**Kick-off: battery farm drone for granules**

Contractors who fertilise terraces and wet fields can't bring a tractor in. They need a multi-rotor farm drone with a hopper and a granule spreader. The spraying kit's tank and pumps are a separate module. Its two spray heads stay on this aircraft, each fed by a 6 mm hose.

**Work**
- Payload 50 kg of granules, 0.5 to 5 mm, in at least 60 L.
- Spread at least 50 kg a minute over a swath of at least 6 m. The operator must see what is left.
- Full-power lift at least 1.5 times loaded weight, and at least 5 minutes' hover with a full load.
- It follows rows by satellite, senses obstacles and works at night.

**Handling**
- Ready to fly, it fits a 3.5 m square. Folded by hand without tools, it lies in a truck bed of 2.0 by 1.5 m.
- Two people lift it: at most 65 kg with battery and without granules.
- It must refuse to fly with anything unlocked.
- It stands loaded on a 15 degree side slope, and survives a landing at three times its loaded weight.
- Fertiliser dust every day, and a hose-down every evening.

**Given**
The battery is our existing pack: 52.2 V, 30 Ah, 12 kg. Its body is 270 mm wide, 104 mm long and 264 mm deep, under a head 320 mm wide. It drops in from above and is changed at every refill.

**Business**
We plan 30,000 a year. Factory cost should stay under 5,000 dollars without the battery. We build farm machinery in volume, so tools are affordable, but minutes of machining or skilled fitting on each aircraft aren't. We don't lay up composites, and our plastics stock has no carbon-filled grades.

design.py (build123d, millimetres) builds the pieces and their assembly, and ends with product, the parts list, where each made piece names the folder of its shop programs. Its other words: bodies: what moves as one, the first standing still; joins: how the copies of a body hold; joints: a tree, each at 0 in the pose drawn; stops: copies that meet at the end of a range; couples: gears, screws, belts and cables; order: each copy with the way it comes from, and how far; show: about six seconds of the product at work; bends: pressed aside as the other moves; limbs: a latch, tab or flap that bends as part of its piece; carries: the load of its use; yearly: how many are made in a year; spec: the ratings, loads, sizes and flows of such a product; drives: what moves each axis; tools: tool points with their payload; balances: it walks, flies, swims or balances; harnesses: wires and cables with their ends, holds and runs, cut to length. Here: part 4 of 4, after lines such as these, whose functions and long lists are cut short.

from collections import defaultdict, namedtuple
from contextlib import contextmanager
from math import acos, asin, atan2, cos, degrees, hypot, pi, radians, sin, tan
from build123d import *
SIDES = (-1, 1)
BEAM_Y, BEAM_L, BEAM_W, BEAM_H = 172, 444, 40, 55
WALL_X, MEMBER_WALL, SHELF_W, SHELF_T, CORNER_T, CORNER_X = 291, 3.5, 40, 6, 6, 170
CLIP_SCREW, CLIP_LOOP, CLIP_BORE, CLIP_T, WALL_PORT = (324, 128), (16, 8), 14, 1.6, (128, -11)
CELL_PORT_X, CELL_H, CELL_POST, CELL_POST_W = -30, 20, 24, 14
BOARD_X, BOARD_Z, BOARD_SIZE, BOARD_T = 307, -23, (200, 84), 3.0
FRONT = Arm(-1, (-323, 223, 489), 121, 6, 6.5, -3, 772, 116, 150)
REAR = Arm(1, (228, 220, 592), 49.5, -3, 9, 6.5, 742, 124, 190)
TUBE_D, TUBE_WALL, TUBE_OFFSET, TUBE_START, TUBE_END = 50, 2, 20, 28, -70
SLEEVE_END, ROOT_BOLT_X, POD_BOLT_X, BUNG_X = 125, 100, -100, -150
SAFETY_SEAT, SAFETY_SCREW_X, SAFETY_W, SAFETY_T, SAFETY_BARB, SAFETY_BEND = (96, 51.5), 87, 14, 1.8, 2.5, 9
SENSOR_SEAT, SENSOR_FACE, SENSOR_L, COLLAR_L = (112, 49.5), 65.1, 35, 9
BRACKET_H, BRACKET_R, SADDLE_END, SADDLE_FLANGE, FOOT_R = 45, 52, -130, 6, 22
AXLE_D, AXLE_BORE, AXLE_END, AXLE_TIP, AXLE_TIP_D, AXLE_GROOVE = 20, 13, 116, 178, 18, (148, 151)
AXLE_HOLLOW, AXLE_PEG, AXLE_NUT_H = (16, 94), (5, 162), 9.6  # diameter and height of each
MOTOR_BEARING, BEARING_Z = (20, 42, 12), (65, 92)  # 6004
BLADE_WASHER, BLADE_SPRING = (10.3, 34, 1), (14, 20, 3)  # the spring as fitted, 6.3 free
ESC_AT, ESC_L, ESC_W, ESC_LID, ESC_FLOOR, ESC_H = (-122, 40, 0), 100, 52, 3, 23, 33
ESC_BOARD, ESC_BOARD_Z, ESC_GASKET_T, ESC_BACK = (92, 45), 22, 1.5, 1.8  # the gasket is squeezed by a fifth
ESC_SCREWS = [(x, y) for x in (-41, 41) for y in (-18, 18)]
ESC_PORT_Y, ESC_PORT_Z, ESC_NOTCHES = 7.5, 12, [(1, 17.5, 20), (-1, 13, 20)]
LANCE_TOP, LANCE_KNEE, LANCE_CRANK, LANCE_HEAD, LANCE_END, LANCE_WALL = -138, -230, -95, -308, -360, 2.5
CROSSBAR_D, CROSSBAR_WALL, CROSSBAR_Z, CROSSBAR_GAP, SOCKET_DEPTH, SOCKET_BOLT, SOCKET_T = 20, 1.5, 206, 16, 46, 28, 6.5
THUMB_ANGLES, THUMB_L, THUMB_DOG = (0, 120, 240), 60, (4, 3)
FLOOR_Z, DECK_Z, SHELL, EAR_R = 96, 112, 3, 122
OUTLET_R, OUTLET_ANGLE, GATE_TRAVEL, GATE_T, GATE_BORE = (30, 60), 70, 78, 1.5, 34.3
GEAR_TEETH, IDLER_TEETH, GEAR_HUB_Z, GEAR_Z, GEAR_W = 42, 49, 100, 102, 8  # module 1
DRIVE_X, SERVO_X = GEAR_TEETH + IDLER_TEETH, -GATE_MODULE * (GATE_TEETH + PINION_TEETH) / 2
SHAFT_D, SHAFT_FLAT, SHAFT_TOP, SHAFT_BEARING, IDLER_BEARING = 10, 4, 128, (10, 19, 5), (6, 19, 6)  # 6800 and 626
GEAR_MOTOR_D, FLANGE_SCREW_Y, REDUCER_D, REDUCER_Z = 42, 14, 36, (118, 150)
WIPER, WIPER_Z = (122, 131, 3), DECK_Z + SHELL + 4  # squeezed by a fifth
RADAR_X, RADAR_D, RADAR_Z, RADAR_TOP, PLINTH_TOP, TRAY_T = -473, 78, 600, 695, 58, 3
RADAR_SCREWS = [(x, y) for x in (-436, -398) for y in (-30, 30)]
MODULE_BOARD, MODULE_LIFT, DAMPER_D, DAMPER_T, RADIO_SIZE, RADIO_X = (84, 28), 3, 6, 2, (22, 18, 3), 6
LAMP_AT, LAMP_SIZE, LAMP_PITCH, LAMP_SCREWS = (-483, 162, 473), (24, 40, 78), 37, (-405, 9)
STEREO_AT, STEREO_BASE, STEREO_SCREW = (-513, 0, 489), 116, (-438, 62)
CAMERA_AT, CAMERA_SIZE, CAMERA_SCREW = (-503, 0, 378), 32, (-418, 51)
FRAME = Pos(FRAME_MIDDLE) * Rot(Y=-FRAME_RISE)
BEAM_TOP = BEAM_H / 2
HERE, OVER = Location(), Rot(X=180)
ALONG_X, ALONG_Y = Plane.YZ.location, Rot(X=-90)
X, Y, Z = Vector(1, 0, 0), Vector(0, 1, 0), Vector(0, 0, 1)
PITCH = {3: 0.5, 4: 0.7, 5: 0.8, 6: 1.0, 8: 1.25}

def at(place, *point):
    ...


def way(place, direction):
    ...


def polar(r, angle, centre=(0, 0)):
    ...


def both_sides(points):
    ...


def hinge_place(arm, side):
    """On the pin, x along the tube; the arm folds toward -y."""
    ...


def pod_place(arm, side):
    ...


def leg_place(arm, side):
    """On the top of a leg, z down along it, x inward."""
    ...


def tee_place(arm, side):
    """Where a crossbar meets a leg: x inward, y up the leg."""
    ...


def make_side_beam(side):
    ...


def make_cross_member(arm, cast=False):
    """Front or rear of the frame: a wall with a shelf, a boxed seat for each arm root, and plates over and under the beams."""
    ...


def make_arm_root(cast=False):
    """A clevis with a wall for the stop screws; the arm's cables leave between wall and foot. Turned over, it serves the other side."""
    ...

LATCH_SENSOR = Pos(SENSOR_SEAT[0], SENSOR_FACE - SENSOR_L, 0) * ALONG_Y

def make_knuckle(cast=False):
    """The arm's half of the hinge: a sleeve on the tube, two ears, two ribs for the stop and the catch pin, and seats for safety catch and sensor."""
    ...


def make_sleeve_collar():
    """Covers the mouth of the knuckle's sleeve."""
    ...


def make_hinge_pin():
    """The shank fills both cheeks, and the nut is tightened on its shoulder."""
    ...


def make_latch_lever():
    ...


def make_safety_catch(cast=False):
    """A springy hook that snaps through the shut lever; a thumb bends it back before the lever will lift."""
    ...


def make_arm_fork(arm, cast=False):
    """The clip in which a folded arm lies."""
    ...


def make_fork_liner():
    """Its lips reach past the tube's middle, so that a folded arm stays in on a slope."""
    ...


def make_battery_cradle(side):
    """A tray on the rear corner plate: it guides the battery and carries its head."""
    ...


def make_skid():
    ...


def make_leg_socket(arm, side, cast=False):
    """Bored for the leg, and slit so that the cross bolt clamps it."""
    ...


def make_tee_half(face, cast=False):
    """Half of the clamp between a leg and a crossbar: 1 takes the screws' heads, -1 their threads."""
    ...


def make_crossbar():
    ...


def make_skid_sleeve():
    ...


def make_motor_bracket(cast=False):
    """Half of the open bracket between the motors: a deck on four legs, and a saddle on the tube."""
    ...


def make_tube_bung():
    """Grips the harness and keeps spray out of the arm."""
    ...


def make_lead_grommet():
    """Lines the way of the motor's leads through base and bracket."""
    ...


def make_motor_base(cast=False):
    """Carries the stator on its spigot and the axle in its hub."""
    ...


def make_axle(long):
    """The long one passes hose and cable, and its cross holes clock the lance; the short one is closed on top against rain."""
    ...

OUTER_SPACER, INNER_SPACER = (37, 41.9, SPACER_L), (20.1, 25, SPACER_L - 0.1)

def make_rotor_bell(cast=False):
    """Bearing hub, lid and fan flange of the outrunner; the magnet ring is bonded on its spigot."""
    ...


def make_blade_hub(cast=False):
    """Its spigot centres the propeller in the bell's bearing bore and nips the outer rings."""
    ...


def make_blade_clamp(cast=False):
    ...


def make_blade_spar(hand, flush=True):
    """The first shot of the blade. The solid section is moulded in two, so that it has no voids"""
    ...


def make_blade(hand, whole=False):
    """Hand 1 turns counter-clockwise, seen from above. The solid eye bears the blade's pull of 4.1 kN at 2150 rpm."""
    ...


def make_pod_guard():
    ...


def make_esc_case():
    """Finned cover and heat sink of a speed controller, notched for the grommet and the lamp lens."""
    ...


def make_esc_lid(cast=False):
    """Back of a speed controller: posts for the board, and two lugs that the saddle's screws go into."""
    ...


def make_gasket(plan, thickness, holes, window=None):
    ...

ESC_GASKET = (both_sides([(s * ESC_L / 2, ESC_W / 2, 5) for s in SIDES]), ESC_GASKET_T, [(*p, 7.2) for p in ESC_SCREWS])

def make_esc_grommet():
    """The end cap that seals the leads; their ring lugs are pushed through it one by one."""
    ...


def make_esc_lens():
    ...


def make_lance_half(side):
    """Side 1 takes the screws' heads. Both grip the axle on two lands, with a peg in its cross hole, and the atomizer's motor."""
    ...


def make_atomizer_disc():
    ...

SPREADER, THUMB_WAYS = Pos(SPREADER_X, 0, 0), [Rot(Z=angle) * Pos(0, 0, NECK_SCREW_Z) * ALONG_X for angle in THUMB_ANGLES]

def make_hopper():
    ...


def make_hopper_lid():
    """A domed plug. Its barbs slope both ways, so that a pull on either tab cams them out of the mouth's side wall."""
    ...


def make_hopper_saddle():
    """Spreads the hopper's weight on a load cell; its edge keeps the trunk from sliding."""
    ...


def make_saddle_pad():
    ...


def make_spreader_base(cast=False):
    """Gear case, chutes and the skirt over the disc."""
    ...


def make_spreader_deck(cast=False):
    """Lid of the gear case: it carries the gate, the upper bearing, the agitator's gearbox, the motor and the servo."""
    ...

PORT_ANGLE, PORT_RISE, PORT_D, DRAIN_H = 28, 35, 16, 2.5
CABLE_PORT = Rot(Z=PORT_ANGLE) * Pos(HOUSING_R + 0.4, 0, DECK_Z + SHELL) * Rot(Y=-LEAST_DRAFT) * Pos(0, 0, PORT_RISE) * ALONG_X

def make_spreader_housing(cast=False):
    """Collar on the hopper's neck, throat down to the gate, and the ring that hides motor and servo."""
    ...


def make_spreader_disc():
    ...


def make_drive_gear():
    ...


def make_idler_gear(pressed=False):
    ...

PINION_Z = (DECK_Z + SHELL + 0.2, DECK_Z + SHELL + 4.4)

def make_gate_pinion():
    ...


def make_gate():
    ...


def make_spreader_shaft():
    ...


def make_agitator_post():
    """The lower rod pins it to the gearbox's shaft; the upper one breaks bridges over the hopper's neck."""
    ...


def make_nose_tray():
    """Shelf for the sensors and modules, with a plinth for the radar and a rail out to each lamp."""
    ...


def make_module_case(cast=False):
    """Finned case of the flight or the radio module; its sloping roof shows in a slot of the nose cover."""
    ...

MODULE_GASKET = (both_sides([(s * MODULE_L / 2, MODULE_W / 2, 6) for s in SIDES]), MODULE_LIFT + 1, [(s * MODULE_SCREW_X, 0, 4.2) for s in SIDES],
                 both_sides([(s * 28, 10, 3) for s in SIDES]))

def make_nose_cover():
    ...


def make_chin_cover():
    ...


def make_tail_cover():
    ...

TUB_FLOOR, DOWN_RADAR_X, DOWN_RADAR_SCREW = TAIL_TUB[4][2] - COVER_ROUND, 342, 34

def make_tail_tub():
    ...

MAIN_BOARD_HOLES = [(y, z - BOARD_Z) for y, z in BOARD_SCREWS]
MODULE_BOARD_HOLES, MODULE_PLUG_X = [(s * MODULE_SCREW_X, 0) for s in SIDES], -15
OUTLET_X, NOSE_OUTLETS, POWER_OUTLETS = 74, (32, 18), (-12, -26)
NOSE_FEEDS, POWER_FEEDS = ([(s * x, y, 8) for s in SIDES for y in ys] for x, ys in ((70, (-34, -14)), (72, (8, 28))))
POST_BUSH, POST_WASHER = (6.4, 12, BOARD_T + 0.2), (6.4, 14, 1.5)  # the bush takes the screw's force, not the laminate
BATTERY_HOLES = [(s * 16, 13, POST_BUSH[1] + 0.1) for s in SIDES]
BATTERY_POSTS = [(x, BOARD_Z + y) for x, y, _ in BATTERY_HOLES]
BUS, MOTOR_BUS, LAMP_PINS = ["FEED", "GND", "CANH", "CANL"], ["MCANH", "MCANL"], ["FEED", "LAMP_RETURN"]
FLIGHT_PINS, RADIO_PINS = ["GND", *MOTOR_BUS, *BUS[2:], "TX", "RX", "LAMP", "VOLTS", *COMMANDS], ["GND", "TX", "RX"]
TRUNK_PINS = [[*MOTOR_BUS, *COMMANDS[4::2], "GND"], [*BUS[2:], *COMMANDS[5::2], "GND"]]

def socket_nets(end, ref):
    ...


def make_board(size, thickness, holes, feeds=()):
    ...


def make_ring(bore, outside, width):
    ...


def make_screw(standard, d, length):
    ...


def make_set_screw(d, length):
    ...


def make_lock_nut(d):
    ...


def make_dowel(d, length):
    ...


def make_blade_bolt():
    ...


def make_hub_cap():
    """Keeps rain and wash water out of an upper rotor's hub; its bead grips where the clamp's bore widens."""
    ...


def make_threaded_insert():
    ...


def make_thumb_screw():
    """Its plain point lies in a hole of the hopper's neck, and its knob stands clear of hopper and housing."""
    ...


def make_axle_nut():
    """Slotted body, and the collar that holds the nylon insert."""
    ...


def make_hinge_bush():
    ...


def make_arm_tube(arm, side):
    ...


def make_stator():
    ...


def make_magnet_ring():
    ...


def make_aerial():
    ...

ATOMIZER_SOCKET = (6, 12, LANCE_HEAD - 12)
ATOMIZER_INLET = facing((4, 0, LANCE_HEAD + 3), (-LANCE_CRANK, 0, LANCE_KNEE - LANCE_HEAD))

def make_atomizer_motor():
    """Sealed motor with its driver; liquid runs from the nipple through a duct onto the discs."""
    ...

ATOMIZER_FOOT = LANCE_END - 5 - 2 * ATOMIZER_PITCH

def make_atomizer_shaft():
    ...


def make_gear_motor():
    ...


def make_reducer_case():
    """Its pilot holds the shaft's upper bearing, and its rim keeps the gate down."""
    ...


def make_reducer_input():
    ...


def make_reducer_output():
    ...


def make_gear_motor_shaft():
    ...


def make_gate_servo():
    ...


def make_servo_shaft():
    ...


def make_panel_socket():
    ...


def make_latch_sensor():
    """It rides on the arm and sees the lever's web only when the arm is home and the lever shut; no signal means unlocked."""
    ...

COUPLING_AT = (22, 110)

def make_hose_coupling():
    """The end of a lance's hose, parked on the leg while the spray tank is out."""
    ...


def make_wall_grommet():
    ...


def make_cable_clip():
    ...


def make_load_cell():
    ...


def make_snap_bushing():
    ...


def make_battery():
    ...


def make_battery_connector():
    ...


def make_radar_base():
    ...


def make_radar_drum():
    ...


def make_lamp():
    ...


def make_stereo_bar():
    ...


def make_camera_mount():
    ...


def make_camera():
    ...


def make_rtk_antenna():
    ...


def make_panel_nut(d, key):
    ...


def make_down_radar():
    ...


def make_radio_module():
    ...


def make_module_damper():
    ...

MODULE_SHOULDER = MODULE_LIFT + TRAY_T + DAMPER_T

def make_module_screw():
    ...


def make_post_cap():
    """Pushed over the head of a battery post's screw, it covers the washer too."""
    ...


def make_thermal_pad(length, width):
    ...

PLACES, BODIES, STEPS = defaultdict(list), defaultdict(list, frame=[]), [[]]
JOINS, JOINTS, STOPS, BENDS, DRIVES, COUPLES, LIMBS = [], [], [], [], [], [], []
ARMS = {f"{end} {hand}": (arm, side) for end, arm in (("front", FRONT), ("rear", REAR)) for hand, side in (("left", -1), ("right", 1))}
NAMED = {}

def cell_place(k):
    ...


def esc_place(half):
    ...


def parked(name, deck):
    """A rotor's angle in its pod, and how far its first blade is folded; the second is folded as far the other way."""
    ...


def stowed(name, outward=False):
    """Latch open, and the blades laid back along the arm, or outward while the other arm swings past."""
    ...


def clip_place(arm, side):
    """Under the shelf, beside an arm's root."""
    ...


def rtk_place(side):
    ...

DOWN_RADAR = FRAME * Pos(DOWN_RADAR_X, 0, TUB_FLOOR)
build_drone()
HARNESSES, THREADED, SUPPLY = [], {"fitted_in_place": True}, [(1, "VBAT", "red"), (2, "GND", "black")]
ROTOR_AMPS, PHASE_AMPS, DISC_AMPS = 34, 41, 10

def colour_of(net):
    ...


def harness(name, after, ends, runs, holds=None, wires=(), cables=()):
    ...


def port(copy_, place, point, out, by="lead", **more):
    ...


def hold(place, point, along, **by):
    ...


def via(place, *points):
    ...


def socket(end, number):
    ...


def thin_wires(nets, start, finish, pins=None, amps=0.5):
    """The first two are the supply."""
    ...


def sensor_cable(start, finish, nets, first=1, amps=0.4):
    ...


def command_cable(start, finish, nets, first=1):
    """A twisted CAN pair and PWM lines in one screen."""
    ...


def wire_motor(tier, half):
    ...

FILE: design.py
def wire_arm(name):
    """Through the tube, past the hinge pin and under the shelf; the slack for folding lies in the tube."""
    arm, side = ARMS[name]
    e, root, pod, k = arm.end, hinge_place(arm, side), pod_place(arm, side), side == arm.end
    in_tube, to_signal, *to_plugs = (800, 110, 145, 115) if arm is FRONT else (750, 150, 135, 140)
    nets = socket_nets(e, f"J{4 + k}")

    def body(*points):
        return via(FRAME, *((e * x, side * y, z) for x, y, z in points))

    ends = {"signal": socket(e, 4 + k) | THREADED, "latch": port(NAMED[name, "sensor"], root * LATCH_SENSOR, (0, 0, 0), -Z)}
    wires, cables = [], [sensor_cable("upper_signal", "latch", ["LATCH_FEED", "GND", "LATCHED"], 4, 0.02) | {"d": 2.8}]
    holds = {"clip": hold(clip_place(arm, side), (CLIP_LOOP[0], 0, CLIP_LOOP[1]), Y, by=NAMED[name, "clip"]),
             "bung": hold(pod, (BUNG_X, 0, 0), X, by=NAMED[name, "bung"])}
    snake = [(x, TUBE_OFFSET - 12 * (-1) ** n, 0) for n, x in enumerate(range(ROOT_BOLT_X, 520, 100))]
    runs = [{"via": ["clip", in_tube, *via(root, (-18, 55, 0), (20, 24, 0), *snake), "bung"], "cover": "braid"},
            {"via": ["clip", to_signal, *body((342, 92, 17), (348, 55, 16 if arm is FRONT else -5)), "signal"], "cover": "twisted"},
            ["latch", arm.length + BUNG_X - SENSOR_SEAT[0] + 12, *via(root, (SENSOR_SEAT[0] + 20, 18, 8), *[(x, TUBE_OFFSET, 17) for x in (200, 350, 500)]), "bung"]]
    to_axle = via(pod, (POD_BOLT_X, -8, -13), (-30, 0, -10), (0, 0, -40))
    for n, (tier, half, z) in enumerate(zip(("upper", "lower"), (pod, pod * OVER), NOSE_OUTLETS if e < 0 else POWER_OUTLETS)):
        board = NAMED[f"{name} {tier}", "board"]
        ends |= {tier: {"board": board, "ref": "J1", "by": "ring M4", "out": way(half, X)}, f"{tier}_signal": {"board": board, "ref": "J3"},
                 f"{tier}_plug": socket(e, 10 + 2 * k + n) | THREADED}
        holds[f"{tier}_seal"] = hold(esc_place(half), (ESC_L / 2, ESC_PORT_Y, ESC_PORT_Z), X, by=NAMED[f"{name} {tier}", "grommet"],
                                     after=NAMED[f"{name} {tier}", "shut"])
        runs += [["bung", 165, *via(half, (POD_BOLT_X, 11, -4), (-60, 10, -8), (-44, 31, -11)), f"{tier}_seal", 29, tier],
                 [f"{tier}_seal", 25, f"{tier}_signal"],
                 ["clip", to_plugs[n], *body((352, 104, 12 - 6 * n), (375, 88, BOARD_Z + z)), f"{tier}_plug"]]
        wires += [[net, f"{tier}_plug.{3 - pin}", f"{tier}.{pin}", f"AWG10 silicone {colour}", ROTOR_AMPS] for pin, net, colour in SUPPLY]
        cables.append(command_cable("signal", f"{tier}_signal", [*MOTOR_BUS, f"{nets[3 * n + 2]}>PWM"], 1 + 3 * n))
        wire_motor(f"{name} {tier}", half)
    ends["upper_signal"] |= THREADED  # the latch sensor's contacts go in after its lead is drawn through the tube
    if arm is FRONT:
        ends["aerial"] = port(NAMED[name, "aerial"], pod, (0, 0, -AXLE_TIP), Z, "SMA", after=NAMED[name, "aerial"])
        ends["radio"] = {"board": "Radio board-1", "ref": f"J{2 + k}", "exit": way(FRAME, -X), "after": "@nose"}
        across = [(-365, -112, 18), (-382, -95, 20)] if side < 0 else [(-360, 105, 20), (-385, 30, 18), (-385, -55, 18)]
        runs += [["bung", 288, *to_axle, "aerial"], ["clip", 95 if side < 0 else 240, *via(FRAME, *across), "radio"]]
        cables.append({"kind": "coax", "d": 1.4, "from": "radio", "to": "aerial"})
    else:
        head, leg = pod * Pos(LANCE_CRANK, 0, 0), leg_place(arm, side)
        ends["atomizer"] = port(NAMED[name, "atomizer"], head, ATOMIZER_SOCKET, Z, "JST PH 4", row=way(pod, X),
                                after=NAMED[name, "atomizer"], **THREADED)
        ends["nipple"] = port(NAMED[name, "atomizer"], head * ATOMIZER_INLET, (0, 0, 2), Z, "fitting", after=NAMED[name, "atomizer"])
        ends["tank"] = port(f"Hose coupling-{1 + (side > 0)}", leg, (COUPLING_AT[0], 0, COUPLING_AT[1] - 18), -Z, "fitting")
        holds["crank"] = hold(head * ATOMIZER_INLET, (0, 0, 65), Z)
        runs += [["bung", 416, *to_axle, *via(pod, (0, 0, -AXLE_TIP), (-4, 0, LANCE_KNEE + 4)), "crank"], ["crank", 80, "atomizer"], ["crank", 65, "nipple"],
                 ["clip", 220, *body((330, 108, -2), (325, 122, -32), (318, 158, -56)), "tank"]]
        cables += [sensor_cable("signal", "atomizer", nets[7:], 8, 1.2),
                   {"kind": "PU hose 6x4", "d": 6, "from": "tank", "to": "nipple"}]
    harness(f"{name} arm", NAMED[name, "hinged"], ends, runs, holds, wires, cables)


def wire_beam(side, hand):
    """A heavy pair from tail to nose, a load cell's cable, and one CAN bus with a command line for each rear arm."""
    def body(*points):
        return via(FRAME, *((x, side * y, z) for x, y, z in points))

    k, (y, z) = side > 0, WALL_PORT
    lugs = {"by": "ring M6", "out": Y * side}
    ends = {"nose": socket(-1, 3 - k) | lugs, "tail": socket(1, 2 + k) | lugs, "bus_in": socket(-1, 8 + k), "bus_out": socket(1, 8 + k),
            "weight": socket(-1, 7 - k) | THREADED, "cell": port(f"Load cell-{2 + k}", cell_place(1 + k), (-66, 0, 14), -X)}
    holds = {name: hold(FRAME, (e * (WALL_X - MEMBER_WALL / 2), side * y, z), X, by=NAMED["grommet", e, side]) for e, name in zip(SIDES, ("front", "rear"))}
    holds["fork"] = hold(FRAME, (-80, side * BEAM_Y, -14), X)
    runs = [["tail", 60, *body((316, 118, -9)), "rear"], ["front", 81, *body((-316, 118, -26)), "nose"],
            ["front", 145, *body((-335, 110, -45), (-345, 65, -60)), "bus_in"], ["rear", 135, *body((335, 105, -14), (345, 60, -12)), "bus_out"],
            {"via": ["rear", 395, *body((255, 148, -12), (215, 170, -12)), "fork", 230, *body((-215, 170, -12), (-255, 148, -12)), "front"], "cover": "braid"},
            ["cell", 115, *body((CELL_PORT_X, BEAM_Y, BEAM_TOP), (-45, BEAM_Y, 2)), "fork"], ["front", 145, *body((-335, 105, -20), (-345, 60, -30)), "weight"]]
    wires = [[net, f"tail.{pin}", f"nose.{pin}", f"AWG6 silicone {colour}", 2 * ROTOR_AMPS] for pin, net, colour in SUPPLY]
    harness(f"{hand} beam", "Power board-1", ends, runs, holds, wires, [sensor_cable("weight", "cell", socket_nets(-1, f"J{7 - k}")),
                                                                      command_cable("bus_in", "bus_out", TRUNK_PINS[k][:-1])])

def wire_sensors():
    def lead(name, after, end, number, unit, points, length, amps=0.4):
        harness(name, after, {"board": socket(end, number), "unit": unit}, [["unit", length, *via(FRAME, *points), "board"]],
                cables=[sensor_cable("board", "unit", socket_nets(end, f"J{number}"), amps=amps)])

    under = BEAM_TOP - 8
    lead("front load cell", "Power board-1", -1, 22, port("Load cell-1", cell_place(0), (-66, 7, 10), -X), [(-348, 8, 18)], 80)
    lead("radar", "@nose", -1, 23, port("Radar base-1", FRAME, (-406, 0, PLINTH_TOP), -Z), [(-395, -3, 18)], 130, amps=1)
    lead("stereo bar", "@nose", -1, 24, port("Stereo bar-1", FRAME, (-446, -STEREO_SCREW[1], under), -Z), [(-420, -48, -12), (-370, -20, -19)], 160)
    lead("camera", "@nose", -1, 25, port("Camera mount-1", FRAME, (-417, 34, under), -Z), [(-395, 26, -12)], 125)
    lead("down radar", "@tail cover", 1, 22, port("Down radar-1", DOWN_RADAR, (0, 0, 0), Z), [(365, 0, -40), (355, -14, -20)], 120)
    lead("battery data", "Power board-1", 1, 25, port("Battery connector-1", FRAME, (266, -10, -26), -Z), [(272, -10, -44)], 50, 0.05)
    for name, ref, unit, spot, points, length in (("stereo", "J4", "Stereo bar-1", (-456, -STEREO_SCREW[1], under), [(-440, -70, 0), (-400, -86, 8)], 110),
                                                  ("camera", "J5", "Camera mount-1", (-417, -34, under), [(-405, -44, 0), (-385, -66, 10)], 85)):
        ends = {"unit": port(unit, FRAME, spot, -Z), "radio": {"board": "Radio board-1", "ref": ref, "exit": way(FRAME, -X)}}
        harness(f"{name} video", "@nose", ends, [["unit", length, *via(FRAME, *points), "radio"]], cables=[{"kind": "coax", "d": 1.4, "from": "radio", "to": "unit"}])
    for k, (side, hand, board) in enumerate(zip(SIDES, ("left", "right"), ("radio", "flight"))):
        lead(f"{hand} lamp", "@nose", -1, 27 - k, port(f"Lamp-{k + 1}", FRAME, (-411, side * (LAMP_AT[1] - 14), under + 4), Y * -side),
             [(-400, side * 115, 0), (-370, side * 90, -24)], 150, 0.9)
        lead(f"{hand} antenna", "Chin cover-1", 1, 20 + k, port(f"RTK antenna-{k + 1}", rtk_place(side), (0, 0, -9), -Z),
             [(325, side * 145, 44), (365, side * 90, 38), (365, side * 35, 18)], 220)
        harness(f"{board} module", "@nose", {"board": socket(-1, 21 - k), "module": {"board": f"{board.title()} board-1", "ref": "J1"}},
                [{"via": ["module", 130, *via(FRAME, (-397, side * 60, 2), (-370, side * 30, 6)), "board"], "cover": "twisted"}],
                wires=thin_wires([f"{board.upper()}_FEED>+12V", *(RADIO_PINS, FLIGHT_PINS)[k]], "board", "module"))


def wire_spreader():
    """The lead stays on the frame and is unplugged at the spreader. It hangs slack, so that it doesn't bear on the load cells."""
    def power(start, finish, pins):
        return [[net, f"{start}.{pin}", f"{finish}.{k}", f"AWG16 silicone {colour_of(net)}", DISC_AMPS] for k, pin, net in zip((1, 2), pins, ("DISC_FEED", "GND"))]

    mouth, nets, poles = SPREADER * CABLE_PORT, socket_nets(1, "J23"), (3, 4, 5, 6)
    ends = {"board": socket(1, 23), "power": socket(1, 24), "plug": port("Spreader socket-1", mouth, (0, 0, 12), Z, "M17 8", after="@spreader")}
    bar = tee_place(REAR, 1).position.X
    holds = {"fork": hold(HERE, (215, 16, 495), Z), "bar": hold(HERE, (bar - 14, 100, CROSSBAR_Z), Y, tie="Crossbar-2")}
    runs = [["board", 80, "fork"], ["power", 70, "fork"],
            {"via": ["fork", 380, (260, 20, 330), (bar - 20, 50, CROSSBAR_Z + 20), "bar", 295, (bar - 50, 150, 190), (200, 130, 150), "plug"], "cover": "sleeve"}]
    harness("spreader lead", "@nose", ends, runs, holds, power("power", "plug", (2, 1)) + thin_wires(nets, "board", "plug", poles, 1))

    ends = {"socket": port("Spreader socket-1", mouth, (0, 0, -18), -Z, "solder", pitch=2),
            "motor": port("Spreader motor-1", SPREADER, (DRIVE_X, GEAR_MOTOR_D / 2, 125), Y),
            "servo": port("Gate servo-1", SPREADER, (SERVO_X, 20, 150), Y)}
    holds = {"deck": hold(SPREADER * Rot(Z=75), (96, 0, DECK_Z + SHELL + 3.5), Y, by="tape", on="Spreader deck-1")}
    runs = [["socket", 125, at(SPREADER, *polar(84, 45), 150), "deck"], ["motor", 125, at(SPREADER, *polar(90, 45), 125), at(SPREADER, *polar(80, 38), 146), "socket"],
            {"via": ["deck", 150, at(SPREADER, *polar(92, 140), 135), "servo"], "cover": "twisted"}]
    wires = power("motor", "socket", (1, 2)) + thin_wires(nets, "motor", "socket", poles)[2:] + thin_wires(nets, "servo", "socket", poles, 1)
    harness("spreader", "@gate servo", ends, runs, holds, wires)


for arm_name in ARMS:
    wire_arm(arm_name)
wire_beam(-1, "left")
wire_beam(1, "right")
wire_sensors()
wire_spreader()

# ---------------------------------------------------------------- parts list

DIE_CAST, WROUGHT, STAINLESS, NYLON = "aluminium A380", "aluminium 6061-T6", "stainless steel 303", "PA6-GF30"
HARD_STAINLESS, SINTERED = "stainless steel 420", "sintered stainless steel"
BLACK, BLACK_PAINT, GREY = "#212226 plastic", "#1f2023 paint", "#8d949f plastic"
MOTOR_SET = "frameless outrunner motor set 10033, 48 rpm/V, 52 V 4000 W"
ATOMIZER = "sealed brushless atomizer motor IP67 with CAN driver and feed duct, 52 V 60 W"
GEAR_MOTOR = "sealed brushless planetary gear motor IP67, 42 mm 5:1 with CAN driver, 52 V 410 W"
REDUCER = "sealed planetary gearbox 36 mm 16:1, 5 N m, output shaft with cross hole"
SERVO = "waterproof 360 degree CAN servo 12 V 2.5 N m"
RADAR = "phased array radar 12 V 12 W"
GIMBAL = "camera with tilt motor 12 V 4 W"
FLANGE_SCREWS = both_sides([(0, FLANGE_SCREW_Y)])


def made(material, finish):
    return {"material": material, "finish": finish}


def bought(name, finish=None, grams=None, **more):
    return {key: value for key, value in {"bought": name, "finish": finish, "grams": grams, **more}.items() if value}


def thread(d, start, end, pitch=None, male=False):
    return {"male": male, "d": d, "pitch": pitch or PITCH[d], "from": start, "to": end}


def tapped(d, centres, z, depth, on=HERE):
    return [thread(d, at(on, x, y, z), at(on, x, y, z + depth)) for x, y in centres]


def foot_threads(origin, centres):
    return tapped(3, centres, BEAM_TOP, -8, Pos(origin).inverse() * FRAME)


# Screws in tapped metal carry threadlocker.
PIECES = {
    "Front member": made(DIE_CAST, BLACK_PAINT),
    "Rear member": made(DIE_CAST, BLACK_PAINT),
    "Left beam": made(WROUGHT, BLACK_PAINT),
    "Right beam": made(WROUGHT, BLACK_PAINT),
    "Arm root": made(DIE_CAST, BLACK_PAINT),
    "Knuckle": made(DIE_CAST, BLACK_PAINT),
    "Hinge pin": made(HARD_STAINLESS, "stainless steel"),
    "Latch lever": made("stainless steel 304", BLACK_PAINT),
    "Safety catch": made("acetal (POM)", BLACK),
    "Sleeve collar": made("rubber EPDM", "black rubber"),
    "Front arm fork": made(NYLON, BLACK),
    "Rear arm fork": made(NYLON, BLACK),
    "Fork liner": made("rubber EPDM", "black rubber"),
    "Hopper saddle": made(NYLON, BLACK),
    "Saddle pad": made("rubber EPDM", "black rubber"),
    "Left battery cradle": made(DIE_CAST, BLACK_PAINT),
    "Right battery cradle": made(DIE_CAST, BLACK_PAINT),
    "Skid": made(WROUGHT, BLACK_PAINT),
    "Skid sleeve": made("rubber EPDM", "black rubber"),
    "Crossbar": made(WROUGHT, BLACK_PAINT),
    "Front left leg socket": made(DIE_CAST, BLACK_PAINT),
    "Front right leg socket": made(DIE_CAST, BLACK_PAINT),
    "Rear left leg socket": made(DIE_CAST, BLACK_PAINT),
    "Rear right leg socket": made(DIE_CAST, BLACK_PAINT),
    "Tube bung": made("rubber EPDM", "black rubber"),
    "Tee cap": made(DIE_CAST, BLACK_PAINT),
    "Tee back": made(DIE_CAST, BLACK_PAINT),
    "Motor bracket": made(DIE_CAST, "aluminium"),
    "Motor base": made(DIE_CAST, BLACK_PAINT),
    "Short axle": made(STAINLESS, "stainless steel"),
    "Long axle": made(STAINLESS, "stainless steel"),
    "Rotor bell": made(DIE_CAST, BLACK_PAINT),
    "Outer spacer": made(WROUGHT, "aluminium"),
    "Inner spacer": made(WROUGHT, "aluminium"),
    "Lead grommet": made("silicone", "black rubber"),
    "Blade washer": made("acetal (POM)", BLACK),
    "Blade hub": made(DIE_CAST, BLACK_PAINT),
    "Blade clamp": made(DIE_CAST, BLACK_PAINT),
    "Spar CCW": made(NYLON, "#74777c plastic"),
    "Spar CW": made(NYLON, "#74777c plastic"),
    "Blade CCW": made(NYLON, "#74777c plastic"),
    "Blade CW": made(NYLON, "#74777c plastic"),
    "Pod guard": made("PA6", BLACK),
    "ESC case": made(DIE_CAST, "#303236 paint"),
    "ESC lid": made(DIE_CAST, "#303236 paint"),
    "ESC gasket": made("silicone", "black rubber"),
    "ESC grommet": made("silicone", "black rubber"),
    "ESC lens": made("PC", "clear"),
    "ESC board": made("FR4", "green plastic"),
    "Lance cap": made(NYLON, BLACK),
    "Lance back": made(NYLON, BLACK),
    "Atomizer disc": made(NYLON, BLACK),
    "Hopper": made("HDPE", "#9aa1ad plastic"),
    "Hopper lid": made("PP", "#d5dcea plastic"),
    "Spreader base": made(NYLON, "#4b4e55 plastic"),
    "Spreader deck": made(NYLON, BLACK),
    "Spreader housing": made(NYLON, BLACK),
    "Spreader disc": made(NYLON, "#4b4e55 plastic"),
    "Drive gear": made(SINTERED, "steel"),
    "Idler gear": made(SINTERED, "steel"),
    "Gate pinion": made(SINTERED, "steel"),
    "Gate": made("stainless steel 304", "stainless steel"),
    "Spreader shaft": made(STAINLESS, "stainless steel"),
    "Agitator post": made(STAINLESS, "stainless steel"),
    "Nose tray": made(NYLON, BLACK),
    "Module case": made(DIE_CAST, "#303236 paint"),
    "Module gasket": made("foam", "black rubber"),
    "Nose cover": made("ASA", GREY),
    "Chin cover": made("ASA", "#44474d plastic"),
    "Tail cover": made("ASA", GREY),
    "Tail tub": made("ASA", GREY),
    "Nose board": made("FR4", "green plastic"),
    "Power board": made("FR4", "green plastic"),
    "Flight board": made("FR4", "green plastic"),
    "Radio board": made("FR4", "green plastic"),
    "Front left tube": bought("carbon fibre tube 50 x 46, cut and drilled", "#3c3e42 plastic", 315, material="carbon fibre"),
    "Front right tube": bought("carbon fibre tube 50 x 46, cut and drilled", "#3c3e42 plastic", 315, material="carbon fibre"),
    "Rear left tube": bought("carbon fibre tube 50 x 46, cut and drilled", "#3c3e42 plastic", 300, material="carbon fibre"),
    "Rear right tube": bought("carbon fibre tube 50 x 46, cut and drilled", "#3c3e42 plastic", 300, material="carbon fibre"),
    "Stator": bought(MOTOR_SET, "copper", 720),
    "Magnet ring": bought(MOTOR_SET, BLACK_PAINT, 400),
    "Motor bearing inner": bought("BEARING 6004"),
    "Motor bearing outer": bought("BEARING 6004"),
    "Shaft bearing inner": bought("BEARING 6800"),
    "Shaft bearing outer": bought("BEARING 6800"),
    "Idler bearing inner": bought("BEARING 626"),
    "Idler bearing outer": bought("BEARING 626"),
    "Axle nut": bought("slotted lock nut with nylon insert GUK M20x1", "zinc steel", 28, threads=[thread(AXLE_D, (0, 0, 0), (0, 0, AXLE_NUT_H), 1)]),
    "Blade bolt": bought("low-head shoulder screw 10 x 20, M8, with locking patch", "stainless steel", 21, threads=[thread(8, (0, 0, -20), (0, 0, -30), male=True)]),
    "Hinge bush": bought("flanged plain bearing 12 x 14 x 9, PTFE on bronze", "bronze", 4, material="phosphor bronze"),
    "Thermal pad": bought("self-adhesive silicone thermal pad 56 x 42 x 1.25, 3 W/mK", "#8fa3c0 plastic", 7, material="silicone"),
    "Gap pad": bought("self-adhesive silicone thermal pad 20 x 5 x 1.25, 3 W/mK", "#8fa3c0 plastic", 0.4, material="silicone"),
    "Radio module": bought("control and video link module 2.4 and 5.8 GHz, two camera inputs, 3.3 V 4 W", "steel", 4),
    "Module damper": bought("silicone damping bush 4 x 6 x 9", "black rubber", 0.2, material="silicone"),
    "Module screw": bought("shoulder screw 4 x 8, M3", "stainless steel", 2, threads=[thread(3, Z * -MODULE_SHOULDER, Z * -(MODULE_SHOULDER + 7), male=True)]),
    "Aerial": bought("stick aerial 2.4 and 5.8 GHz, snap-on", BLACK, 35, material="TPU"),
    "Atomizer motor": bought(ATOMIZER, BLACK, 130),
    "Atomizer shaft": bought(ATOMIZER, "stainless steel", 8, threads=[thread(3, (0, 0, ATOMIZER_FOOT), (0, 0, ATOMIZER_FOOT + 10))]),
    "Spreader motor": bought(GEAR_MOTOR, "steel", 390, threads=tapped(3, FLANGE_SCREWS, DECK_Z + SHELL, 7)),
    "Spreader motor shaft": bought(GEAR_MOTOR, "stainless steel", 18, threads=tapped(4, [(0, 0)], GEAR_HUB_Z, 9)),
    "Gate servo": bought(SERVO, BLACK, 62),
    "Gate servo shaft": bought(SERVO, "steel", 5, threads=tapped(3, [(0, 0)], PINION_Z[0], 9)),
    "Agitator gearbox": bought(REDUCER, "aluminium", 90, threads=tapped(3, FLANGE_SCREWS, REDUCER_Z[0], 8)),
    "Agitator gearbox input": bought(REDUCER, "steel", 15),
    "Agitator gearbox output": bought(REDUCER, "stainless steel", 30),
    "Gate wiper": bought("self-adhesive felt ring 122 x 131 x 3", "grey plastic", 2, material="felt"),
    "Threaded insert": bought("knurled flanged brass insert M6", "brass", 2, threads=[thread(6, (0, 0, 3), (0, 0, -4.1))]),
    "Latch sensor": bought("inductive proximity sensor M8x1, 4 mm, 12 V, PNP normally open, IP67", "stainless steel", 8,
                           threads=[thread(8, (0, 0, 0), (0, 0, SENSOR_L - 3), 1, male=True)]),
    "Sensor nut": bought("panel nut M8x1", "stainless steel", 3, threads=[thread(8, (0, 0, 0), (0, 0, 4), 1)]),
    "Hose coupling": bought("self-closing quick coupling for 6 mm hose, with tube clip 28", BLACK, 7, material="acetal (POM)"),
    "Wall grommet": bought("rubber grommet, cable 14, hole 22", "black rubber", 3, material="rubber EPDM"),
    "Cable clip": bought("rubber-lined P-clip 14 x 12", "black rubber", 8),
    "Snap bushing": bought("nylon snap bushing, hole 14, panel 6", BLACK, 1, material="PA6"),
    "Spreader socket": bought("sealed panel socket M17, 8 poles of 14 A", BLACK, 12, threads=[thread(PORT_D, (0, 0, 0), (0, 0, -9), 1, male=True)]),
    "Socket nut": bought("panel nut M16x1", "stainless steel", 4, threads=[thread(PORT_D, (0, 0, 0), (0, 0, 4), 1)]),
    "Thumb screw": bought("knurled thumb screw M6x60 with dog point and locking patch", BLACK, 15,
                          threads=[thread(6, (0, 0, 0), (0, 0, THUMB_DOG[1] - THUMB_L), male=True)]),
    "Load cell": bought("single point load cell 100 kg IP67 with CAN amplifier 12 V", "aluminium", 80, threads=tapped(6, [(0, 0)], CELL_POST, -10)),
    "Battery": bought("lithium battery pack 14S 52.2 V 30 Ah with power switch, fuse, protection board and thermistor", "#34363b plastic", 12000),
    "Battery connector": bought("blade connector 60 V 400 A, 700 A for 10 s, with M6 posts, data contacts and guide pins", BLACK, 240,
                                threads=tapped(4, [(-32, -10), (32, -10)], WALL_X - MEMBER_WALL, -10, ALONG_X)
                                + tapped(6, BATTERY_POSTS, BOARD_X, -10, ALONG_X)),
    "Radar base": bought(RADAR, "#55585f plastic", 260, threads=tapped(4, RADAR_SCREWS, PLINTH_TOP, 10)),
    "Radar drum": bought(RADAR, GREY, 240),
    "Lamp": bought("twin LED spotlight 12 V 10 W IP67", BLACK, 85, threads=foot_threads(LAMP_AT, [(LAMP_SCREWS[0], LAMP_AT[1] + s * LAMP_SCREWS[1]) for s in SIDES])),
    "Stereo bar": bought("stereo camera bar 12 V 3 W", BLACK, 90, threads=foot_threads(STEREO_AT, both_sides([STEREO_SCREW]))),
    "Camera mount": bought(GIMBAL, "#3c3e42 plastic", 130, threads=foot_threads(CAMERA_AT, both_sides([CAMERA_SCREW]))),
    "Camera": bought(GIMBAL, BLACK, 40),
    "RTK antenna": bought("RTK satellite antenna with CAN receiver 12 V 1 W", GREY, 45, threads=[thread(12, (0, 0, 0), (0, 0, -9), 1, male=True)]),
    "Antenna nut": bought("panel nut M12x1", "stainless steel", 4, threads=[thread(12, (0, 0, 0), (0, 0, 4), 1)]),
    "Down radar": bought("downward and rearward radar 12 V 4 W", BLACK, 110, threads=tapped(3, both_sides([(0, DOWN_RADAR_SCREW)]), 0, -8)),
    "Catch pin": bought("hardened stainless dowel pin ISO 8734 6 x 60", "stainless steel", 13),
    "Root dowel": bought("ISO2338 5x12"),
    "Idler pin": bought("ISO2338 6x20"),
    "Agitator rod": bought("ISO2338 4x80"),
    "Wave washer M6": bought("DIN137 M6"),
    "Washer M8": bought("ISO7089 M8"),
    "Wide washer M3": bought("wide washer ISO 7093 3.2 x 9", "stainless steel", 0.4),
    "Lock nut M5": bought("ISO7040 M5", "stainless steel"),
    "Lock nut M6": bought("ISO7040 M6", "stainless steel"),
    "Lock nut M8": bought("ISO7040 M8", "stainless steel"),
    "Stop screw": bought("ISO4026 M6x8", "stainless steel"),
    "Blade spring": bought("multi-turn wave spring with shim ends 14 x 20, 6.3 free, 100 N at 3", "stainless steel", 2),
    "Hub cap": bought("push-in rubber cap for a 36 mm bore, head 40", "black rubber", 5, material="rubber EPDM"),
    "Post bush": bought("tinned copper spacer 6.4 x 12 x 3.2", "copper", 2.3, material="copper"),
    "Post washer": bought("conical spring washer DIN 6796 M6, 2 high when free", "stainless steel", 1.4),
    "Post cap": bought("silicone insulating cap for an M6 screw head", "black rubber", 1, material="silicone"),
    "Wide washer M4": bought("wide washer ISO 7093 4.3 x 12", "stainless steel", 0.8),
    "Button screw M3x8": bought("ISO7380 M3x8", "stainless steel"),
    "Button screw M3x12": bought("ISO7380 M3x12", "stainless steel"),
    "Button screw M4x6": bought("ISO7380 M4x6", "stainless steel"),
    "Button screw M4x8": bought("ISO7380 M4x8", "stainless steel"),
    "Button screw M6x10": bought("ISO7380 M6x10", "stainless steel"),
    "Screw M3x8": bought("ISO4762 M3x8", "stainless steel"),
    "Screw M3x12": bought("ISO4762 M3x12", "stainless steel"),
    "Screw M4x10": bought("ISO4762 M4x10", "stainless steel"),
    "Screw M4x30": bought("ISO4762 M4x30", "stainless steel"),
    "Screw M4x35": bought("ISO4762 M4x35", "stainless steel"),
    "Screw M5x12": bought("ISO4762 M5x12", "stainless steel"),
    "Screw M5x14": bought("ISO4762 M5x14", "stainless steel"),
    "Screw M5x16": bought("ISO4762 M5x16", "stainless steel"),
    "Screw M5x20": bought("ISO4762 M5x20", "stainless steel"),
    "Screw M5x25": bought("ISO4762 M5x25", "stainless steel"),
    "Screw M5x45": bought("ISO4762 M5x45", "stainless steel"),
    "Screw M5x60": bought("ISO4762 M5x60", "stainless steel"),
    "Screw M5x65": bought("ISO4762 M5x65", "stainless steel"),
    "Screw M5x70": bought("ISO4762 M5x70", "stainless steel"),
    "Screw M6x12": bought("ISO4762 M6x12", "stainless steel"),
    "Screw M6x14": bought("ISO4762 M6x14", "stainless steel"),
    "Screw M6x80": bought("ISO4762 M6x80", "stainless steel"),
    "Tapping screw 2.9x9.5": bought("TAPPING 2.9x9.5", "stainless steel"),
    "Tapping screw 2.9x13": bought("TAPPING 2.9x13", "stainless steel"),
    "Tapping screw 3.5x16": bought("TAPPING 3.5x16", "stainless steel"),
}


def copies(piece, shape):
    return [place * shape for place in PLACES[piece]]


if __name__ == "__main__":
    assembly = Compound(children=[
        *copies("Front member", make_cross_member(FRONT)),  # Front member
        *copies("Rear member", make_cross_member(REAR)),  # Rear member
        *copies("Left beam", make_side_beam(-1)),  # Left beam
        *copies("Right beam", make_side_beam(1)),  # Right beam
        *copies("Arm root", make_arm_root()),  # Arm root
        *copies("Knuckle", make_knuckle()),  # Knuckle
        *copies("Hinge pin", make_hinge_pin()),  # Hinge pin
        *copies("Latch lever", make_latch_lever()),  # Latch lever
        *copies("Safety catch", make_safety_catch()),  # Safety catch
        *copies("Sleeve collar", make_sleeve_collar()),  # Sleeve collar
        *copies("Front arm fork", make_arm_fork(FRONT)),  # Front arm fork
        *copies("Rear arm fork", make_arm_fork(REAR)),  # Rear arm fork
        *copies("Fork liner", make_fork_liner()),  # Fork liner
        *copies("Hopper saddle", make_hopper_saddle()),  # Hopper saddle
        *copies("Saddle pad", make_saddle_pad()),  # Saddle pad
        *copies("Left battery cradle", make_battery_cradle(-1)),  # Left battery cradle
        *copies("Right battery cradle", make_battery_cradle(1)),  # Right battery cradle
        *copies("Skid", make_skid()),  # Skid
        *copies("Skid sleeve", make_skid_sleeve()),  # Skid sleeve
        *copies("Crossbar", make_crossbar()),  # Crossbar
        *copies("Front left leg socket", make_leg_socket(FRONT, -1)),  # Front left leg socket
        *copies("Front right leg socket", make_leg_socket(FRONT, 1)),  # Front right leg socket
        *copies("Rear left leg socket", make_leg_socket(REAR, -1)),  # Rear left leg socket
        *copies("Tube bung", make_tube_bung()),  # Tube bung
        *copies("Rear right leg socket", make_leg_socket(REAR, 1)),  # Rear right leg socket
        *copies("Tee cap", make_tee_half(1)),  # Tee cap
        *copies("Tee back", make_tee_half(-1)),  # Tee back
        *copies("Motor bracket", make_motor_bracket()),  # Motor bracket
        *copies("Motor base", make_motor_base()),  # Motor base
        *copies("Short axle", make_axle(False)),  # Short axle
        *copies("Long axle", make_axle(True)),  # Long axle
        *copies("Rotor bell", make_rotor_bell()),  # Rotor bell
        *copies("Outer spacer", make_ring(*OUTER_SPACER)),  # Outer spacer
        *copies("Inner spacer", make_ring(*INNER_SPACER)),  # Inner spacer
        *copies("Lead grommet", make_lead_grommet()),  # Lead grommet
        *copies("Blade washer", make_ring(*BLADE_WASHER)),  # Blade washer
        *copies("Blade hub", make_blade_hub()),  # Blade hub
        *copies("Blade clamp", make_blade_clamp()),  # Blade clamp
        *copies("Spar CCW", make_blade_spar(1)),  # Spar CCW
        *copies("Spar CW", make_blade_spar(-1)),  # Spar CW
        *copies("Blade CCW", make_blade(1)),  # Blade CCW
        *copies("Blade CW", make_blade(-1)),  # Blade CW
        *copies("Pod guard", make_pod_guard()),  # Pod guard
        *copies("ESC case", make_esc_case()),  # ESC case
        *copies("ESC lid", make_esc_lid()),  # ESC lid
        *copies("ESC gasket", make_gasket(*ESC_GASKET)),  # ESC gasket
        *copies("ESC grommet", make_esc_grommet()),  # ESC grommet
        *copies("ESC lens", make_esc_lens()),  # ESC lens
        *copies("ESC board", make_board(ESC_BOARD, 1.6, ESC_SCREWS)),  # ESC board
        *copies("Lance cap", make_lance_half(1)),  # Lance cap
        *copies("Lance back", make_lance_half(-1)),  # Lance back
        *copies("Atomizer disc", make_atomizer_disc()),  # Atomizer disc
        *copies("Hopper", make_hopper()),  # Hopper
        *copies("Hopper lid", make_hopper_lid()),  # Hopper lid
        *copies("Spreader base", make_spreader_base()),  # Spreader base
        *copies("Spreader deck", make_spreader_deck()),  # Spreader deck
        *copies("Spreader housing", make_spreader_housing()),  # Spreader housing
        *copies("Spreader disc", make_spreader_disc()),  # Spreader disc
        *copies("Drive gear", make_drive_gear()),  # Drive gear
        *copies("Idler gear", make_idler_gear()),  # Idler gear
        *copies("Gate pinion", make_gate_pinion()),  # Gate pinion
        *copies("Gate", make_gate()),  # Gate
        *copies("Spreader shaft", make_spreader_shaft()),  # Spreader shaft
        *copies("Agitator post", make_agitator_post()),  # Agitator post
        *copies("Nose tray", make_nose_tray()),  # Nose tray
        *copies("Module case", make_module_case()),  # Module case
        *copies("Module gasket", make_gasket(*MODULE_GASKET)),  # Module gasket
        *copies("Nose cover", make_nose_cover()),  # Nose cover
        *copies("Chin cover", make_chin_cover()),  # Chin cover
        *copies("Tail cover", make_tail_cover()),  # Tail cover
        *copies("Tail tub", make_tail_tub()),  # Tail tub
        *copies("Nose board", make_board(BOARD_SIZE, BOARD_T, MAIN_BOARD_HOLES, NOSE_FEEDS)),  # Nose board
        *copies("Power board", make_board(BOARD_SIZE, BOARD_T, MAIN_BOARD_HOLES, POWER_FEEDS + BATTERY_HOLES)),  # Power board
        *copies("Flight board", make_board(MODULE_BOARD, 1.6, MODULE_BOARD_HOLES)),  # Flight board
        *copies("Radio board", make_board(MODULE_BOARD, 1.6, MODULE_BOARD_HOLES)),  # Radio board
        *copies("Front left tube", make_arm_tube(FRONT, -1)),  # Front left tube
        *copies("Front right tube", make_arm_tube(FRONT, 1)),  # Front right tube
        *copies("Rear left tube", make_arm_tube(REAR, -1)),  # Rear left tube
        *copies("Rear right tube", make_arm_tube(REAR, 1)),  # Rear right tube
        *copies("Stator", make_stator()),  # Stator
        *copies("Magnet ring", make_magnet_ring()),  # Magnet ring
        *copies("Motor bearing inner", make_ring(MOTOR_BEARING[0], 27, MOTOR_BEARING[2])),  # Motor bearing inner
        *copies("Motor bearing outer", make_ring(27.4, *MOTOR_BEARING[1:])),  # Motor bearing outer
        *copies("Shaft bearing inner", make_ring(SHAFT_BEARING[0], 13.2, SHAFT_BEARING[2])),  # Shaft bearing inner
        *copies("Shaft bearing outer", make_ring(13.6, *SHAFT_BEARING[1:])),  # Shaft bearing outer
        *copies("Idler bearing inner", make_ring(IDLER_BEARING[0], 10.2, IDLER_BEARING[2])),  # Idler bearing inner
        *copies("Idler bearing outer", make_ring(10.6, *IDLER_BEARING[1:])),  # Idler bearing outer
        *copies("Axle nut", make_axle_nut()),  # Axle nut
        *copies("Blade bolt", make_blade_bolt()),  # Blade bolt
        *copies("Hinge bush", make_hinge_bush()),  # Hinge bush
        *copies("Thermal pad", make_thermal_pad(56, 42)),  # Thermal pad
        *copies("Gap pad", make_thermal_pad(20, 5)),  # Gap pad
        *copies("Radio module", make_radio_module()),  # Radio module
        *copies("Module damper", make_module_damper()),  # Module damper
        *copies("Module screw", make_module_screw()),  # Module screw
        *copies("Aerial", make_aerial()),  # Aerial
        *copies("Atomizer motor", make_atomizer_motor()),  # Atomizer motor
        *copies("Atomizer shaft", make_atomizer_shaft()),  # Atomizer shaft
        *copies("Spreader motor", make_gear_motor()),  # Spreader motor
        *copies("Spreader motor shaft", make_gear_motor_shaft()),  # Spreader motor shaft
        *copies("Gate servo", make_gate_servo()),  # Gate servo
        *copies("Gate servo shaft", make_servo_shaft()),  # Gate servo shaft
        *copies("Agitator gearbox", make_reducer_case()),  # Agitator gearbox
        *copies("Agitator gearbox input", make_reducer_input()),  # Agitator gearbox input
        *copies("Agitator gearbox output", make_reducer_output()),  # Agitator gearbox output
        *copies("Gate wiper", make_ring(*WIPER)),  # Gate wiper
        *copies("Threaded insert", make_threaded_insert()),  # Threaded insert
        *copies("Latch sensor", make_latch_sensor()),  # Latch sensor
        *copies("Sensor nut", make_panel_nut(8, 13)),  # Sensor nut
        *copies("Hose coupling", make_hose_coupling()),  # Hose coupling
        *copies("Wall grommet", make_wall_grommet()),  # Wall grommet
        *copies("Cable clip", make_cable_clip()),  # Cable clip
        *copies("Snap bushing", make_snap_bushing()),  # Snap bushing
        *copies("Spreader socket", make_panel_socket()),  # Spreader socket
        *copies("Socket nut", make_panel_nut(PORT_D, 19)),  # Socket nut
        *copies("Thumb screw", make_thumb_screw()),  # Thumb screw
        *copies("Load cell", make_load_cell()),  # Load cell
        *copies("Battery", make_battery()),  # Battery
        *copies("Battery connector", make_battery_connector()),  # Battery connector
        *copies("Radar base", make_radar_base()),  # Radar base
        *copies("Radar drum", make_radar_drum()),  # Radar drum
        *copies("Lamp", make_lamp()),  # Lamp
        *copies("Stereo bar", make_stereo_bar()),  # Stereo bar
        *copies("Camera mount", make_camera_mount()),  # Camera mount
        *copies("Camera", make_camera()),  # Camera
        *copies("RTK antenna", make_rtk_antenna()),  # RTK antenna
        *copies("Antenna nut", make_panel_nut(12, 17)),  # Antenna nut
        *copies("Down radar", make_down_radar()),  # Down radar
        *copies("Catch pin", make_dowel(6, 60)),  # Catch pin
        *copies("Root dowel", make_dowel(5, 12)),  # Root dowel
        *copies("Idler pin", make_dowel(6, 20)),  # Idler pin
        *copies("Agitator rod", make_dowel(4, 80)),  # Agitator rod
        *copies("Wave washer M6", make_ring(6.4, 12, 0.5)),  # Wave washer M6
        *copies("Washer M8", make_ring(8.4, 16, 1.6)),  # Washer M8
        *copies("Wide washer M3", make_ring(3.2, 9, 0.8)),  # Wide washer M3
        *copies("Lock nut M5", make_lock_nut(5)),  # Lock nut M5
        *copies("Lock nut M6", make_lock_nut(6)),  # Lock nut M6
        *copies("Lock nut M8", make_lock_nut(8)),  # Lock nut M8
        *copies("Stop screw", make_set_screw(6, 8)),  # Stop screw
        *copies("Blade spring", make_ring(*BLADE_SPRING)),  # Blade spring
        *copies("Hub cap", make_hub_cap()),  # Hub cap
        *copies("Post bush", make_ring(*POST_BUSH)),  # Post bush
        *copies("Post washer", make_ring(*POST_WASHER)),  # Post washer
        *copies("Post cap", make_post_cap()),  # Post cap
        *copies("Wide washer M4", make_ring(4.3, 12, 1)),  # Wide washer M4
        *copies("Button screw M3x8", make_screw("ISO7380", 3, 8)),  # Button screw M3x8
        *copies("Button screw M3x12", make_screw("ISO7380", 3, 12)),  # Button screw M3x12
        *copies("Button screw M4x6", make_screw("ISO7380", 4, 6)),  # Button screw M4x6
        *copies("Button screw M4x8", make_screw("ISO7380", 4, 8)),  # Button screw M4x8
        *copies("Button screw M6x10", make_screw("ISO7380", 6, 10)),  # Button screw M6x10
        *copies("Screw M3x8", make_screw("ISO4762", 3, 8)),  # Screw M3x8
        *copies("Screw M3x12", make_screw("ISO4762", 3, 12)),  # Screw M3x12
        *copies("Screw M4x10", make_screw("ISO4762", 4, 10)),  # Screw M4x10
        *copies("Screw M4x30", make_screw("ISO4762", 4, 30)),  # Screw M4x30
        *copies("Screw M4x35", make_screw("ISO4762", 4, 35)),  # Screw M4x35
        *copies("Screw M5x12", make_screw("ISO4762", 5, 12)),  # Screw M5x12
        *copies("Screw M5x14", make_screw("ISO4762", 5, 14)),  # Screw M5x14
        *copies("Screw M5x16", make_screw("ISO4762", 5, 16)),  # Screw M5x16
        *copies("Screw M5x20", make_screw("ISO4762", 5, 20)),  # Screw M5x20
        *copies("Screw M5x25", make_screw("ISO4762", 5, 25)),  # Screw M5x25
        *copies("Screw M5x45", make_screw("ISO4762", 5, 45)),  # Screw M5x45
        *copies("Screw M5x60", make_screw("ISO4762", 5, 60)),  # Screw M5x60
        *copies("Screw M5x65", make_screw("ISO4762", 5, 65)),  # Screw M5x65
        *copies("Screw M5x70", make_screw("ISO4762", 5, 70)),  # Screw M5x70
        *copies("Screw M6x12", make_screw("ISO4762", 6, 12)),  # Screw M6x12
        *copies("Screw M6x14", make_screw("ISO4762", 6, 14)),  # Screw M6x14
        *copies("Screw M6x80", make_screw("ISO4762", 6, 80)),  # Screw M6x80
        *copies("Tapping screw 2.9x9.5", make_screw("TAPPING", 2.9, 9.5)),  # Tapping screw 2.9x9.5
        *copies("Tapping screw 2.9x13", make_screw("TAPPING", 2.9, 13)),  # Tapping screw 2.9x13
        *copies("Tapping screw 3.5x16", make_screw("TAPPING", 3.5, 16)),  # Tapping screw 3.5x16
    ])

TIERS = [(name, deck, f"{name} {tier}") for name in ARMS for deck, tier in ((1, "upper"), (-1, "lower"))]


def spinning(turns):
    """Each pair of rotors counter-rotates and pulls its blades straight; the disc runs with them."""
    values = {"disc": 360 * turns, "agitator": 360 * turns / 16}
    for name, deck, tier in TIERS:
        (arm, side), fold = ARMS[name], parked(name, deck)[1]
        values |= {f"{tier} rotor": -deck * side * arm.end * 360 * turns, f"{tier} blade 1": -fold, f"{tier} blade 2": fold}
    return values


def ready_to_fold(turns):
    values = {joint: value for name, (arm, _) in ARMS.items() for joint, value in stowed(name, arm is REAR).items()}
    return values | {f"{tier} rotor": values[f"{tier} rotor"] + spinning(turns)[f"{tier} rotor"] for _, _, tier in TIERS}


product = {
    "name": "Coaxial farm drone with granule spreader",
    "yearly": 30000,
    "pieces": {name: piece if "bought" in piece else {"folder": name.lower().replace(" ", "_"), **piece} for name, piece in PIECES.items()},
    "bodies": BODIES,
    "joins": JOINS,
    "joints": JOINTS,
    "stops": STOPS,
    "bends": BENDS,
    "limbs": LIMBS,
    "couples": COUPLES,
    "drives": DRIVES,
    "order": STEPS[0],
    "harnesses": HARNESSES,
    "balances": True,
    "tools": [{"on": "Hopper-1", "at": [-100, 0, 560], "payload_kg": 50}],
    "carries": [{"on": ["Hopper-1"], "newtons": 490}],
    "show": [{"move": spinning(1) | {"camera": 60}, "seconds": 1.2, "steady": True},
             {"move": spinning(3) | {"gate": GATE_TRAVEL, "rear left atomizer": -720, "rear right atomizer": -720}, "seconds": 2, "steady": True},
             {"move": spinning(4) | {"gate": 0, "camera": 0}, "seconds": 1, "steady": True},
             {"move": {f"{name} safety": SAFETY_BEND for name in ARMS}, "seconds": 0.2},
             {"move": ready_to_fold(4), "seconds": 1},
             *[{"move": {f"{end} {hand} arm": arm.fold for hand in ("left", "right")}, "seconds": 1} for end, arm in (("front", FRONT), ("rear", REAR))]],
    "spec": {"grams": 51000, "volts": 52.2,
             "loads": [{"on": NAMED[name, "brackets"][0], "newtons": 440, "way": way(pod_place(*ARMS[name]), Z), "at": at(pod_place(*ARMS[name]), 0, 0, BRACKET_H)}
                       for name in ("front left", "rear left")]},
}
